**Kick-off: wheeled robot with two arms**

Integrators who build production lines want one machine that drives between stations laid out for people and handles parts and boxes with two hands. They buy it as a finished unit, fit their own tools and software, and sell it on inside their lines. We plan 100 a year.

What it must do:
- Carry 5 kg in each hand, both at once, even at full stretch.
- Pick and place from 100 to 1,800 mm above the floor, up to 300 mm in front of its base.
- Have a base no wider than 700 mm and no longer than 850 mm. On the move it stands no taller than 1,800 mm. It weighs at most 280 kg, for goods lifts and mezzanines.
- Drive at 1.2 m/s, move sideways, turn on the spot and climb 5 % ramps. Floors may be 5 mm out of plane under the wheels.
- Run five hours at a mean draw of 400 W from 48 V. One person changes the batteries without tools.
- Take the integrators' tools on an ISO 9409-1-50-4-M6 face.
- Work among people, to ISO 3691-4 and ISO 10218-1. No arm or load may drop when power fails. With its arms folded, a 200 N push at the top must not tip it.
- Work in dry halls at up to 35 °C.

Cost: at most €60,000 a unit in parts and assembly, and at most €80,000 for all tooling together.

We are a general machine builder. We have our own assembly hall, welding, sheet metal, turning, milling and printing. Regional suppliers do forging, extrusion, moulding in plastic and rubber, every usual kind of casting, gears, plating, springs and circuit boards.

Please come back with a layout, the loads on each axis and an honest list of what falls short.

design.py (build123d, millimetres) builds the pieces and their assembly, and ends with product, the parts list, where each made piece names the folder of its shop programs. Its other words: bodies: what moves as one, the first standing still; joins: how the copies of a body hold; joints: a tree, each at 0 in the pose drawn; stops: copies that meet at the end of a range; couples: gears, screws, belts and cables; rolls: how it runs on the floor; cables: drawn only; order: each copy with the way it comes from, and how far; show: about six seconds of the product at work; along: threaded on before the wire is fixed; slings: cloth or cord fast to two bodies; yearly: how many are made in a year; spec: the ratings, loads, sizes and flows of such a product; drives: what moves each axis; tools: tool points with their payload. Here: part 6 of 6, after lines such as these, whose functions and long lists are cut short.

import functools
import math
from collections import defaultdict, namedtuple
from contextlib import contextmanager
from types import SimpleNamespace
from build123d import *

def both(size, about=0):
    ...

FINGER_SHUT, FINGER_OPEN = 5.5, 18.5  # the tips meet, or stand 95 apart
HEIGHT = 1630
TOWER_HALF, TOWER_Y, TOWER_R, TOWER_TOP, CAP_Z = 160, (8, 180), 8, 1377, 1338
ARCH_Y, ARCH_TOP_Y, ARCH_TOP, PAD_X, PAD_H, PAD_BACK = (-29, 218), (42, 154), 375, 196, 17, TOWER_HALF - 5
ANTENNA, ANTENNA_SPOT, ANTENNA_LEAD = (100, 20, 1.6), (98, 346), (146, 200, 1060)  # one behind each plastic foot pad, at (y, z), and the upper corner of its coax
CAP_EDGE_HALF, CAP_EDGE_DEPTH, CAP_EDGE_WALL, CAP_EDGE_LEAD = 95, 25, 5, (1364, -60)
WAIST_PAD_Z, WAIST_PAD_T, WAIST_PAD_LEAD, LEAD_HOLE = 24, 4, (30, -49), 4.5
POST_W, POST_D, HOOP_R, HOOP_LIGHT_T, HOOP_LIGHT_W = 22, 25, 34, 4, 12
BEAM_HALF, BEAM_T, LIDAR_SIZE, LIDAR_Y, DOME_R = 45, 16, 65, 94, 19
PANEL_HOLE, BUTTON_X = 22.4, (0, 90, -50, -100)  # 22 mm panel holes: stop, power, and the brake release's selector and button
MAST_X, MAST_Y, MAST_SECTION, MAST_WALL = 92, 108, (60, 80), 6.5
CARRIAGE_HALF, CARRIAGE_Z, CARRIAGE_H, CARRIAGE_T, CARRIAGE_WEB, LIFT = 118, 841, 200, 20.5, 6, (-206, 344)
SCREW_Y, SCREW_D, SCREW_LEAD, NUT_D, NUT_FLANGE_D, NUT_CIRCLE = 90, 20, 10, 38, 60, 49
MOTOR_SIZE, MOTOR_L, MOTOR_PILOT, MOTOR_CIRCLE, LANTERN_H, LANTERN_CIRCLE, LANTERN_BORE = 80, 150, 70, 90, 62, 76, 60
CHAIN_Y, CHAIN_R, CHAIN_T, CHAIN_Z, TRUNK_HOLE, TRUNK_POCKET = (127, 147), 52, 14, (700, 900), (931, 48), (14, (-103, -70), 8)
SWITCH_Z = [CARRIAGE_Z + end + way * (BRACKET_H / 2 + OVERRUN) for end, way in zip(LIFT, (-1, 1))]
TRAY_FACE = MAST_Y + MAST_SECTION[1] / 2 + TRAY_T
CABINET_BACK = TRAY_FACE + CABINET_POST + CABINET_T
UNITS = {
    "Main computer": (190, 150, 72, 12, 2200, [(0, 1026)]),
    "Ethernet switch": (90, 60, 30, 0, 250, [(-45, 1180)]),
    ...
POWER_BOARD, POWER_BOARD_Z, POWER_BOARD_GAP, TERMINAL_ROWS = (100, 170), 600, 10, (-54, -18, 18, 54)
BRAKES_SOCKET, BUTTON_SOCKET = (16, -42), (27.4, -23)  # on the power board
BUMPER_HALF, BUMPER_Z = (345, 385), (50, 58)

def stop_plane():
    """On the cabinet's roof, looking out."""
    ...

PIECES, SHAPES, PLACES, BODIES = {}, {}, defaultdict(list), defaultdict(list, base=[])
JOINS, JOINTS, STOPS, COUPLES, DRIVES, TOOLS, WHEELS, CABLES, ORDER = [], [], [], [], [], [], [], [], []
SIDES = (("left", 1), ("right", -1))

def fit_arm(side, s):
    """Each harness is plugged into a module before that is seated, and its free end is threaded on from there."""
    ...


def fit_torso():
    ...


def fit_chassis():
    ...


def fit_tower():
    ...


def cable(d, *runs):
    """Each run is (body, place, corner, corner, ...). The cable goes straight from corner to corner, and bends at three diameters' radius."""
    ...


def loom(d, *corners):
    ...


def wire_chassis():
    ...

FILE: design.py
def wire_tower():
    face, rows = TRAY_FACE, [POWER_BOARD_Z + z for z in TERMINAL_ROWS]
    y = face + 17
    for z in rows[1::2]:
        loom(8, (-42, y + 6, z), (-98, y + 6, z))  # to the contactors and back
    loom(8, (-120, 200, 598), (-120, 200, 632))
    for x in both(8, -129):
        loom(2.5, (x, 165, 688), (x, 165, 717))  # precharge, across the second contactor
    loom(4, (-46, y, rows[2]), (-66, y, rows[2]), (-85, 190, 650), (-85, 186, 710))  # converters
    loom(4, (-15, y, 745), (15, y, 745))
    loom(3, (-17, y, rows[2] + 9), (-17, 208, rows[2] + 9), (-32, 208, 812))  # the supply that the stop leaves on
    loom(3, (-27, 216, 900), (0, 216, TRUNK_HOLE[0]), (108, 216, TRUNK_HOLE[0]), (108, 216, 982), (95, 209, 990))  # with safe torque off and brake release, it enters the data trunk in that trunk's plug
    (bx, bz), (px, pz) = [(-x, POWER_BOARD_Z + z) for x, z in (BRAKES_SOCKET, BUTTON_SOCKET)]
    loom(3, (bx, y, bz), (bx, 200, bz), (-9, 200, 600), (-9, 200, 795))  # and that of the lift's and the wheels' drives
    cable(3, ("base", Pos(), (px, y, pz), (px, 222, pz), (84, 222, 640), (84, 268, 700), (84, 268, 1100), (84, 205, 1125)),
          ("base", stop_plane().location, (BUTTON_X[1] - 6, 0, -62), (BUTTON_X[1] - 6, 0, -45)))  # the power button's second pole switches both
    edge_z, edge_x = CAP_EDGE_LEAD
    loom(2.5, (edge_x, TOWER_Y[0] + CAP_EDGE_DEPTH, edge_z), (edge_x, 60, edge_z), (-104, 164, edge_z), (-104, 164, 902), (-97, 164, 902))  # the cap's safety edge
    pad_z, pad_x = WAIST_PAD_LEAD
    cable(2.5, ("carriage", Pos(0, TOWER_Y[0], CARRIAGE_Z), (pad_x, WAIST_PAD_T, pad_z), (pad_x, 70, pad_z), (pad_x, 94, 19)))  # the waist's pad goes on in the data trunk
    loom(6, (46, y, rows[2]), (140, y, rows[2]), (140, y - 3, 862), (70, y - 3, 862))  # lift drive
    width, *_, ((x, z),) = UNITS["Braking resistor"]
    for level in both(8, z):
        loom(3, (70, 165, level), (x - width / 2, 165, level))  # from its chopper to the braking resistor
    loom(4, (8, 190, 905), (8, 190, 951))
    loom(4, (-27, 190, 880), (-20, 190, 880))
    loom(8, (0, face + 55, 830), (0, 240, 830), (0, 240, 560), (0, 170, 490), (0, 170, 284), (0, SCREW_Y + MOTOR_SIZE / 2 + 12, 284))  # lift motor, brake and encoder
    switch = MAST_X - MAST_SECTION[0] / 2 - 4
    loom(2.5, (switch, SCREW_Y, SWITCH_Z[0] - 23), (switch, SCREW_Y, 472), (switch, 195, 472), (switch, 230, 510), (switch, 230, 815), (switch, face + 55, 815))  # limit switches
    loom(2.5, (switch, SCREW_Y, SWITCH_Z[1] + 23), (switch, SCREW_Y, 1272), (switch, 168, 1272), (98.5, 168, 1272), (98.5, 168, 890), (70, 168, 890))
    loom(4, (108, 186.5, 780), (108, 186.5, 960))  # 12 V: fuse block, computer, fans
    loom(4, (102, 180, 1020), (95, 180, 1020))
    loom(2.5, (130, face + 35, 1025), (130, CABINET_BACK - 14, 1025), (100, CABINET_BACK - 14, 1025))
    loom(2.5, (20, CABINET_BACK - 14, 1025), (-20, CABINET_BACK - 14, 1025))
    loom(4, (-110, 180, 780), (-110, 180, 810))  # 24 V: fuse block, safety controller, switch
    loom(3, (-105, 175, 850), (-97, 175, 850))
    loom(3, (-120, 180, 890), (-120, 180, 1130), (-120, 170, 1180), (-90, 170, 1180))
    loom(5, (-45, 170, 1101), (-45, 170, 1150))  # Ethernet
    loom(4, (-62, 200, 912), (-62, 200, 951))
    lane, back, port = ANTENNA_LEAD
    for s in (-1, 1):  # the computer's two antennas
        loom(2, (s * UNITS["Main computer"][0] / 2, back, port), (s * lane, back, port), (s * lane, back, ANTENNA_SPOT[1]), (s * lane, *ANTENNA_SPOT), (s * (PAD_BACK - ANTENNA[2]), *ANTENNA_SPOT))
    loom(2.5, (-97, 200, 830), (-130, 200, 830), (-130, 200, 688))  # contactor coils
    loom(2.5, (-97, 225, 830), (-120, 225, 830), (-120, 225, 570), (-120, face + 60, 570))
    from_safety = lambda x: [(x, face + 90, 890), (x, 275, 890)]
    for x, lead in zip(BUTTON_X, (from_safety(-34), [(101, face + 40, 760), (101, 275, 760)], from_safety(-50), from_safety(-90))):
        cable(3, ("base", Pos(), *lead, (x, 275, 1100), (x, 205, 1125)), ("base", stop_plane().location, (x, 0, -62), (x, 0, -45)))  # buttons
    post, bar, rear, front = TOWER_HALF - POST_W / 2, HEIGHT - POST_W / 2, TOWER_Y[1] - POST_D + 2.5, TOWER_Y[0] + POST_D - 2.5
    over = lambda s, shift: [(s * post, rear, bar - 14 + shift), (s * (post - 14), rear, bar + shift)]
    loom(4, (0, LIDAR_Y + LIDAR_SIZE / 2, bar - 1.3), (0, rear, bar - 1.3), *over(1, -1.3)[::-1], (post, rear, 1190), (0, 160, 1190))  # lidar
    tap, light = TOWER_HALF - HOOP_R - 4.5, HEIGHT - HOOP_LIGHT_T / 2
    loom(2.5, (-141, 170, 890), (-post, rear, 930), *over(-1, 0), (-tap - 1.5, rear, bar - 0.8), (-tap - 1.5, rear, light))  # cage lights
    loom(2.5, (1 - tap, rear + 2.2, light), (1 - tap, rear + 2.2, bar), (-40, rear + 2.2, bar), (-40, 140, bar - 9), (-40, 48, bar - 9), (-40, front - 2.2, bar), (-tap, front - 2.2, bar), (-tap, front - 2.2, light))
    for y in (rear - 1.2, front + 1.2):
        loom(2.5, (-tap - 2, y, light), (-tap - 2, y, bar + 1.4), (tap + 2, y, bar + 1.4), (tap + 2, y, light))


def build_robot():
    fit_chassis()
    fit_tower()
    wire_chassis()
    wire_tower()
    fit_torso()
    for side, s in SIDES:
        fit_arm(side, s)


def copies(name):
    shape = SHAPES[name]()
    return [place * shape for place in PLACES[name]]


if __name__ == "__main__":
    build_robot()
    assembly = Compound(children=[
        *copies("Floor plate"),  # Floor plate
        *copies("Bulkhead"),  # Bulkhead
        *copies("Top plate"),  # Top plate
        *copies("Axle lug"),  # Axle lug
        *copies("Grommet for 9.53 plate"),  # Grommet for 9.53 plate
        *copies("Grommet for 6.35 plate"),  # Grommet for 6.35 plate
        *copies("Dowel 8x20"),  # Dowel 8x20
        *copies("Axle buffer"),  # Axle buffer
        *copies("Rear axle"),  # Rear axle
        *copies("Axle bush"),  # Axle bush
        *copies("Steering actuator case"),  # Steering actuator case
        *copies("Steering actuator output"),  # Steering actuator output
        *copies("Cap screw M6x20 with nylon lock patch"),  # Cap screw M6x20 with nylon lock patch
        *copies("Axle pin"),  # Axle pin
        *copies("Set screw M4x8 with nylon lock patch"),  # Set screw M4x8 with nylon lock patch
        *copies("Cap screw M6x16 with nylon lock patch"),  # Cap screw M6x16 with nylon lock patch
        *copies("Wheel bracket"),  # Wheel bracket
        *copies("Hub motor stator"),  # Hub motor stator
        *copies("Hub motor rotor"),  # Hub motor rotor
        *copies("Tyre"),  # Tyre
        *copies("Battery dock"),  # Battery dock
        *copies("Button screw M5x16 with nylon lock patch"),  # Button screw M5x16 with nylon lock patch
        *copies("Pack guide"),  # Pack guide
        *copies("Button screw M4x20 with nylon lock patch"),  # Button screw M4x20 with nylon lock patch
        *copies("Battery pack"),  # Battery pack
        *copies("Thumb screw"),  # Thumb screw
        *copies("Charging contacts"),  # Charging contacts
        *copies("Cap screw M5x20 with nylon lock patch"),  # Cap screw M5x20 with nylon lock patch
        *copies("Wheel servo drive"),  # Wheel servo drive
        *copies("Button screw M4x10 with nylon lock patch"),  # Button screw M4x10 with nylon lock patch
        *copies("Scanner baffle"),  # Scanner baffle
        *copies("Base scanner"),  # Base scanner
        *copies("Button screw M4x12 with nylon lock patch"),  # Button screw M4x12 with nylon lock patch
        *copies("Cover bracket"),  # Cover bracket
        *copies("Cap screw M5x12 with nylon lock patch"),  # Cap screw M5x12 with nylon lock patch
        *copies("Scanner window"),  # Scanner window
        *copies("Button screw M3x6 with nylon lock patch"),  # Button screw M3x6 with nylon lock patch
        *copies("Skirt end"),  # Skirt end
        *copies("Bumper end"),  # Bumper end
        *copies("Contact edge end"),  # Contact edge end
        *copies("Skirt bracket"),  # Skirt bracket
        *copies("Button screw M5x12 with nylon lock patch"),  # Button screw M5x12 with nylon lock patch
        *copies("Battery door"),  # Battery door
        *copies("Door foot"),  # Door foot
        *copies("Door stop"),  # Door stop
        *copies("Door magnet 15"),  # Door magnet 15
        *copies("Door magnet 10"),  # Door magnet 10
        *copies("Bumper side"),  # Bumper side
        *copies("Contact edge side"),  # Contact edge side
        *copies("Deck post M5x100"),  # Deck post M5x100
        *copies("Mast foot"),  # Mast foot
        *copies("Left mast tube"),  # Left mast tube
        *copies("Right mast tube"),  # Right mast tube
        *copies("Mast head"),  # Mast head
        *copies("Left rail seat"),  # Left rail seat
        *copies("Right rail seat"),  # Right rail seat
        *copies("Dowel 6x20"),  # Dowel 6x20
        *copies("Dowel 5x12"),  # Dowel 5x12
        *copies("Lift rail 25"),  # Lift rail 25
        *copies("Rail block 25"),  # Rail block 25
        *copies("Cap screw M6x25 with nylon lock patch"),  # Cap screw M6x25 with nylon lock patch
        *copies("Screw bridge"),  # Screw bridge
        *copies("Lift ball screw"),  # Lift ball screw
        *copies("Lift ball nut"),  # Lift ball nut
        *copies("Nut bracket"),  # Nut bracket
        *copies("Fixed screw bearing race"),  # Fixed screw bearing race
        *copies("Fixed screw bearing"),  # Fixed screw bearing
        *copies("Screw lock nut"),  # Screw lock nut
        *copies("Motor lantern"),  # Motor lantern
        *copies("Cap screw M5x25 with nylon lock patch"),  # Cap screw M5x25 with nylon lock patch
        *copies("Lift motor"),  # Lift motor
        *copies("Lift motor shaft"),  # Lift motor shaft
        *copies("Lift coupling"),  # Lift coupling
        *copies("Set screw M5x10 with nylon lock patch"),  # Set screw M5x10 with nylon lock patch
        *copies("Floating screw bearing race"),  # Floating screw bearing race
        *copies("Floating screw bearing"),  # Floating screw bearing
        *copies("Cap screw M5x16 with nylon lock patch"),  # Cap screw M5x16 with nylon lock patch
        *copies("Lift buffer"),  # Lift buffer
        *copies("Buffer post M6x95"),  # Buffer post M6x95
        *copies("Buffer post M6x60"),  # Buffer post M6x60
        *copies("Cap screw M6x35 with nylon lock patch"),  # Cap screw M6x35 with nylon lock patch
        *copies("Mast shelf"),  # Mast shelf
        *copies("Lift limit switch"),  # Lift limit switch
        *copies("Cap screw M4x12 with nylon lock patch"),  # Cap screw M4x12 with nylon lock patch
        *copies("Cap screw M8x25 with nylon lock patch"),  # Cap screw M8x25 with nylon lock patch
        *copies("Tread plate"),  # Tread plate
        *copies("Deck"),  # Deck
        *copies("Left deck light"),  # Left deck light
        *copies("Right deck light"),  # Right deck light
        *copies("Deck scanner"),  # Deck scanner
        *copies("Panel nut"),  # Panel nut
        *copies("Left foot pad"),  # Left foot pad
        *copies("Right foot pad"),  # Right foot pad
        *copies("Wi-Fi antenna"),  # Wi-Fi antenna
        *copies("Deck tail"),  # Deck tail
        *copies("Lift carriage"),  # Lift carriage
        *copies("Datum pin"),  # Datum pin
        *copies("Left cheek"),  # Left cheek
        *copies("Right cheek"),  # Right cheek
        *copies("Waist safety pad"),  # Waist safety pad
        *copies("Drag chain"),  # Drag chain
        *copies("Button screw M4x6 with nylon lock patch"),  # Button screw M4x6 with nylon lock patch
        *copies("Lower bellows"),  # Lower bellows
        *copies("Upper bellows"),  # Upper bellows
        *copies("Tower cap"),  # Tower cap
        *copies("Cap safety edge"),  # Cap safety edge
        *copies("Cage hoop"),  # Cage hoop
        *copies("Cage light"),  # Cage light
        *copies("Hoop cover"),  # Hoop cover
        *copies("Lidar beam"),  # Lidar beam
        *copies("Roof lidar"),  # Roof lidar
        *copies("Roof lidar window"),  # Roof lidar window
        *copies("Button screw M3x10 with nylon lock patch"),  # Button screw M3x10 with nylon lock patch
        *copies("Post washer"),  # Post washer
        *copies("Standoff M4x35"),  # Standoff M4x35
        *copies("Left tower side"),  # Left tower side
        *copies("Right tower side"),  # Right tower side
        *copies("Foot cover"),  # Foot cover
        *copies("Electronics tray"),  # Electronics tray
        *copies("Main computer"),  # Main computer
        *copies("Button screw M4x8 with nylon lock patch"),  # Button screw M4x8 with nylon lock patch
        *copies("Ethernet switch"),  # Ethernet switch
        *copies("Safety controller"),  # Safety controller
        *copies("Lift servo drive"),  # Lift servo drive
        *copies("Converter 24 V"),  # Converter 24 V
        *copies("Converter 12 V"),  # Converter 12 V
        *copies("Drive contactor"),  # Drive contactor
        *copies("Precharge resistor"),  # Precharge resistor
        *copies("Braking resistor"),  # Braking resistor
        *copies("Fuse block"),  # Fuse block
        *copies("Standoff M3x10"),  # Standoff M3x10
        *copies("Power board"),  # Power board
        *copies("Standoff M4x10"),  # Standoff M4x10
        *copies("Cable clip 10"),  # Cable clip 10
        *copies("Cable clip 8"),  # Cable clip 8
        *copies("Cable clip 6"),  # Cable clip 6
        *copies("Cable clip 7"),  # Cable clip 7
        *copies("Cabinet post M5x180"),  # Cabinet post M5x180
        *copies("Cabinet back"),  # Cabinet back
        *copies("Cabinet side"),  # Cabinet side
        *copies("Vent grille"),  # Vent grille
        *copies("Cabinet fan"),  # Cabinet fan
        *copies("Emergency stop button"),  # Emergency stop button
        *copies("Power button"),  # Power button
        *copies("Brake release selector"),  # Brake release selector
        *copies("Brake release button"),  # Brake release button
        *copies("Button screw M5x10 with nylon lock patch"),  # Button screw M5x10 with nylon lock patch
        *copies("Right torso plate"),  # Right torso plate
        *copies("Bearing 6808 inner ring"),  # Bearing 6808 inner ring
        *copies("Bearing 6808 outer ring"),  # Bearing 6808 outer ring
        *copies("Waist housing"),  # Waist housing
        *copies("Stator carrier 40"),  # Stator carrier 40
        *copies("Bearing 6805 inner ring"),  # Bearing 6805 inner ring
        *copies("Bearing 6805 outer ring"),  # Bearing 6805 outer ring
        *copies("Motor stator 40"),  # Motor stator 40
        *copies("Rotor shaft 40"),  # Rotor shaft 40
        *copies("Motor rotor 40"),  # Motor rotor 40
        *copies("Gear seal 40"),  # Gear seal 40
        *copies("Circular spline 40"),  # Circular spline 40
        *copies("Crossed roller bearing outer ring 40"),  # Crossed roller bearing outer ring 40
        *copies("Crossed roller bearing inner ring 40"),  # Crossed roller bearing inner ring 40
        *copies("Torque sensor 40"),  # Torque sensor 40
        *copies("Flexspline 40"),  # Flexspline 40
        *copies("Wave generator 40"),  # Wave generator 40
        *copies("Dowel 6x26"),  # Dowel 6x26
        *copies("Brake magnet 40"),  # Brake magnet 40
        *copies("Brake disc 40"),  # Brake disc 40
        *copies("Set screw M3x8 with nylon lock patch"),  # Set screw M3x8 with nylon lock patch
        *copies("Output shaft 40"),  # Output shaft 40
        *copies("Bearing 6702 inner ring"),  # Bearing 6702 inner ring
        *copies("Bearing 6702 outer ring"),  # Bearing 6702 outer ring
        *copies("Motor encoder ring"),  # Motor encoder ring
        *copies("Output encoder ring"),  # Output encoder ring
        *copies("Encoder read head"),  # Encoder read head
        *copies("Gap pad"),  # Gap pad
        *copies("Joint driver board"),  # Joint driver board
        *copies("Cap screw M2.5x6 with nylon lock patch"),  # Cap screw M2.5x6 with nylon lock patch
        *copies("Cap screw M6x80 with nylon lock patch"),  # Cap screw M6x80 with nylon lock patch
        *copies("Left torso plate"),  # Left torso plate
        *copies("Torso rib"),  # Torso rib
        *copies("Neck plate"),  # Neck plate
        *copies("Head servo case"),  # Head servo case
        *copies("Head servo horn"),  # Head servo horn
        *copies("Cap screw M3x12 with nylon lock patch"),  # Cap screw M3x12 with nylon lock patch
        *copies("Cap screw M4x16 with nylon lock patch"),  # Cap screw M4x16 with nylon lock patch
        *copies("Torso junction box"),  # Torso junction box
        *copies("Shoulder tube"),  # Shoulder tube
        *copies("Dowel 4x18"),  # Dowel 4x18
        *copies("Stator carrier 25"),  # Stator carrier 25
        *copies("Bearing 6804 inner ring"),  # Bearing 6804 inner ring
        *copies("Bearing 6804 outer ring"),  # Bearing 6804 outer ring
        *copies("Motor stator 25"),  # Motor stator 25
        *copies("Rotor shaft 25"),  # Rotor shaft 25
        *copies("Motor rotor 25"),  # Motor rotor 25
        *copies("Gear seal 25"),  # Gear seal 25
        *copies("Circular spline 25"),  # Circular spline 25
        *copies("Crossed roller bearing outer ring 25"),  # Crossed roller bearing outer ring 25
        *copies("Crossed roller bearing inner ring 25"),  # Crossed roller bearing inner ring 25
        *copies("Torque sensor 25"),  # Torque sensor 25
        *copies("Flexspline 25"),  # Flexspline 25
        *copies("Wave generator 25"),  # Wave generator 25
        *copies("Brake magnet 25"),  # Brake magnet 25
        *copies("Brake disc 25"),  # Brake disc 25
        *copies("Set screw M3x6 with nylon lock patch"),  # Set screw M3x6 with nylon lock patch
        *copies("Output shaft 25"),  # Output shaft 25
        *copies("Cap screw M4x60 with nylon lock patch"),  # Cap screw M4x60 with nylon lock patch
        *copies("Neck liner"),  # Neck liner
        *copies("Button screw M3x8 with nylon lock patch"),  # Button screw M3x8 with nylon lock patch
        *copies("Belly shell"),  # Belly shell
        *copies("Cap screw M3x8 with nylon lock patch"),  # Cap screw M3x8 with nylon lock patch
        *copies("Chest light"),  # Chest light
        *copies("Chest lamp"),  # Chest lamp
        *copies("Chest trim"),  # Chest trim
        *copies("Back shell"),  # Back shell
        *copies("Chest shell"),  # Chest shell
        *copies("Pull dowel 8x30"),  # Pull dowel 8x30
        *copies("Waist stub"),  # Waist stub
        *copies("Cable bush"),  # Cable bush
        *copies("Cheek cover"),  # Cheek cover
        *copies("Neck post"),  # Neck post
        *copies("Cap screw M3x10 with nylon lock patch"),  # Cap screw M3x10 with nylon lock patch
        *copies("Face plate"),  # Face plate
        *copies("Head lamp"),  # Head lamp
        *copies("Head camera"),  # Head camera
        *copies("Camera strap"),  # Camera strap
        *copies("Head shell"),  # Head shell
        *copies("Insert M3"),  # Insert M3
        *copies("Head back"),  # Head back
        *copies("Forearm"),  # Forearm
        *copies("Stator carrier 17"),  # Stator carrier 17
        *copies("Bearing 6704 inner ring"),  # Bearing 6704 inner ring
        *copies("Bearing 6704 outer ring"),  # Bearing 6704 outer ring
        *copies("Motor stator 17"),  # Motor stator 17
        *copies("Rotor shaft 17"),  # Rotor shaft 17
        *copies("Motor rotor 17"),  # Motor rotor 17
        *copies("Gear seal 17"),  # Gear seal 17
        *copies("Circular spline 17"),  # Circular spline 17
        *copies("Crossed roller bearing outer ring 17"),  # Crossed roller bearing outer ring 17
        *copies("Crossed roller bearing inner ring 17"),  # Crossed roller bearing inner ring 17
        *copies("Torque sensor 17"),  # Torque sensor 17
        *copies("Flexspline 17"),  # Flexspline 17
        *copies("Wave generator 17"),  # Wave generator 17
        *copies("Dowel 3x14"),  # Dowel 3x14
        *copies("Brake magnet 17"),  # Brake magnet 17
        *copies("Brake disc 17"),  # Brake disc 17
        *copies("Output shaft 17"),  # Output shaft 17
        *copies("Cap screw M3x35 with nylon lock patch"),  # Cap screw M3x35 with nylon lock patch
        *copies("Dowel 4x10"),  # Dowel 4x10
        *copies("Elbow fork"),  # Elbow fork
        *copies("Cap screw M4x10 with nylon lock patch"),  # Cap screw M4x10 with nylon lock patch
        *copies("Wrist"),  # Wrist
        *copies("Slip ring capsule"),  # Slip ring capsule
        *copies("Slip ring stub"),  # Slip ring stub
        *copies("Tool flange"),  # Tool flange
        *copies("Set screw M3x4 with nylon lock patch"),  # Set screw M3x4 with nylon lock patch
        *copies("Wrist force sensor"),  # Wrist force sensor
        *copies("Gripper body"),  # Gripper body
        *copies("Driven gripper jaw"),  # Driven gripper jaw
        *copies("Following gripper jaw"),  # Following gripper jaw
        *copies("Camera stalk"),  # Camera stalk
        *copies("Wrist camera"),  # Wrist camera
        *copies("Wrist camera window"),  # Wrist camera window
        *copies("Gripper cowl"),  # Gripper cowl
        *copies("Finger"),  # Finger
        *copies("Finger sleeve"),  # Finger sleeve
        *copies("Forearm cap"),  # Forearm cap
        *copies("Wrist cap"),  # Wrist cap
        *copies("Upper arm"),  # Upper arm
        *copies("Arm status light"),  # Arm status light
        *copies("Stator carrier 20"),  # Stator carrier 20
        *copies("Motor stator 20"),  # Motor stator 20
        *copies("Rotor shaft 20"),  # Rotor shaft 20
        *copies("Motor rotor 20"),  # Motor rotor 20
        *copies("Gear seal 20"),  # Gear seal 20
        *copies("Circular spline 20"),  # Circular spline 20
        *copies("Crossed roller bearing outer ring 20"),  # Crossed roller bearing outer ring 20
        *copies("Crossed roller bearing inner ring 20"),  # Crossed roller bearing inner ring 20
        *copies("Torque sensor 20"),  # Torque sensor 20
        *copies("Flexspline 20"),  # Flexspline 20
        *copies("Wave generator 20"),  # Wave generator 20
        *copies("Brake magnet 20"),  # Brake magnet 20
        *copies("Brake disc 20"),  # Brake disc 20
        *copies("Output shaft 20"),  # Output shaft 20
        *copies("Cap screw M3x40 with nylon lock patch"),  # Cap screw M3x40 with nylon lock patch
        *copies("Shoulder fork"),  # Shoulder fork
        *copies("Cap screw M3x50 with nylon lock patch"),  # Cap screw M3x50 with nylon lock patch
        *copies("Elbow ear cover"),  # Elbow ear cover
        *copies("Elbow ear cap"),  # Elbow ear cap
        *copies("Shoulder adapter"),  # Shoulder adapter
        *copies("Shoulder link"),  # Shoulder link
        *copies("Shoulder ear cover"),  # Shoulder ear cover
        *copies("Shoulder ear cap"),  # Shoulder ear cap
    ])

both_arms = lambda **moves: {f"{side} {joint.replace('_', ' ')}": value for side in ("left", "right") for joint, value in moves.items()}
product = {
    "name": "Wheeled dual-arm mobile manipulator robot",
    "yearly": 100,
    "pieces": PIECES,
    "bodies": BODIES,
    "joins": JOINS,
    "joints": JOINTS,  # a range is that between a joint's own two links; where other links would meet, the controller stops short
    "stops": STOPS,
    "couples": COUPLES,
    "drives": DRIVES,
    "tools": TOOLS,
    "rolls": {"along": [0, -1, 0], "wheels": WHEELS},
    "slings": [[name, "base", "carriage"] for name in ("Lower bellows-1", "Upper bellows-1", "Drag chain-1")],  # they fold, but never come taut
    # 48 V, fused at 50 A: two packs, dock, battery cable, power board. Its drive bus runs through both contactors in series, to the wheel drives (20 A), the steering
    #   chain (15 A), the lift drive (25 A) and the power trunk to the torso (30 A). The second contactor closes once its resistor has charged the bus.
    # The stop leaves three branches on: the converters (10 A), an auxiliary 48 V (5 A) for the joint drivers' logic, encoders and brakes and for the cameras, and a second
    #   one (3 A) for the logic and brakes of the lift's and the wheels' drives. The power button works the remote input of both converters and, with its other pole,
    #   the switch on the power board that feeds both auxiliary branches; when it is off, no joint is live. A pack is dead outside its bay; the dock reports both by CAN.
    # 24 V, 12 A, by its fuse block: safety controller with scanners, safety edges and contactor coils, switch with lidars, deck lights, cage lights. 12 V, 16 A, by its
    #   fuse block: computer, fans. A coax leads from the computer to each of its two antennas, outside the metal cabinet.
    # One signal cable chains the lift drive, the wheel drives and the steering actuators to CAN, safe torque off and brake release. The hub motors, with brakes and
    #   encoders, hang on the wheel drives; the lift motor, with brake, encoder and limit switches, on the lift drive, which can drive off a tripped switch.
    # What a full pack can't take back from the braking drives, the lift drive's chopper burns in the braking resistor, from 57 V on. That drive's dynamic brake shorts
    #   the lift motor's windings whenever its torque is off, so that the carriage only creeps down when its brake is released.
    # The junction box fuses five branches at 15 A, which 1.5 mm2 and the XT30 plugs bear: the waist, each shoulder pitch, and the other six joints of each arm,
    #   among which the controller shares that current. It fuses their auxiliary lines at 2 A. It makes the 12 V for the head's servos and lamps from the drive bus,
    #   so the stop cuts these too.
    # The waist and the fourteen arm joints each have a driver board for motor, brake, encoder and torque sensor; the last of each branch ends its CAN by a solder jumper.
    #   A slip ring in the tool joint passes that joint's strain gauges, and supply and bus for the force sensor, which passes them on to the gripper. Each camera has
    #   a coax of its own to the junction box, which carries its 12 V too and passes the drivers by.
    # The stop button, the four base scanners' protective fields, the bumper's four contact edges (by way of the side scanners), the cap's safety edge and the waist's
    #   pad go to the safety controller. It drops both contactors and the safe torque off line, which is the only supply of the drivers' gates; then all brakes fall in.
    #   The base creeps for its first 0.6 m, where only the bumper finds what lies on the floor, and the waist for its last 15 degrees to upright.
    # The selector and the release button lift one group of brakes with the drives dead. A joint's brake needs the release line and its own controller, which obeys
    #   only the line's pulses and reports a steady level as a fault.
    # Plugs at the bought units, and the cable ties between clips and grommets, are not drawn
    "cables": CABLES,
    "order": ORDER,
    "show": [
        {"move": {"roll": 300, "head yaw": 35, **both_arms(finger_1=FINGER_OPEN)}, "seconds": 1.2},
        {"move": {"lift": -150, "waist": 40, "head yaw": 0, "head pitch": 20, **both_arms(shoulder_pitch=55, shoulder_roll=12, elbow=-45, wrist_bend=-15)}, "seconds": 1.5},
        {"move": both_arms(finger_1=0), "seconds": 0.4},
        {"move": {"lift": 300, "waist": 0, "head pitch": -10, **both_arms(shoulder_pitch=70, shoulder_roll=35, elbow=-20, wrist_bend=-45, forearm_twist=40, tool_turn=90),
                  "left arm twist": 30, "right arm twist": -30}, "seconds": 1.7},
        {"move": {"roll": 0, "lift": 0, "head pitch": 0, **both_arms(shoulder_pitch=0, shoulder_roll=0, arm_twist=0, elbow=0, wrist_bend=0, forearm_twist=0, tool_turn=0)}, "seconds": 1.4},
        {"move": {f"{end} {side} steering": 90 for end in ("front", "rear") for side in ("left", "right")}, "seconds": 0.6},
    ],
    "spec": {"size": [2 * BUMPER_HALF[0], None, HEIGHT], "grams": 267000, "volts": 48, "watts": 400, "run_hours": 5},  # watts: the mean draw
}
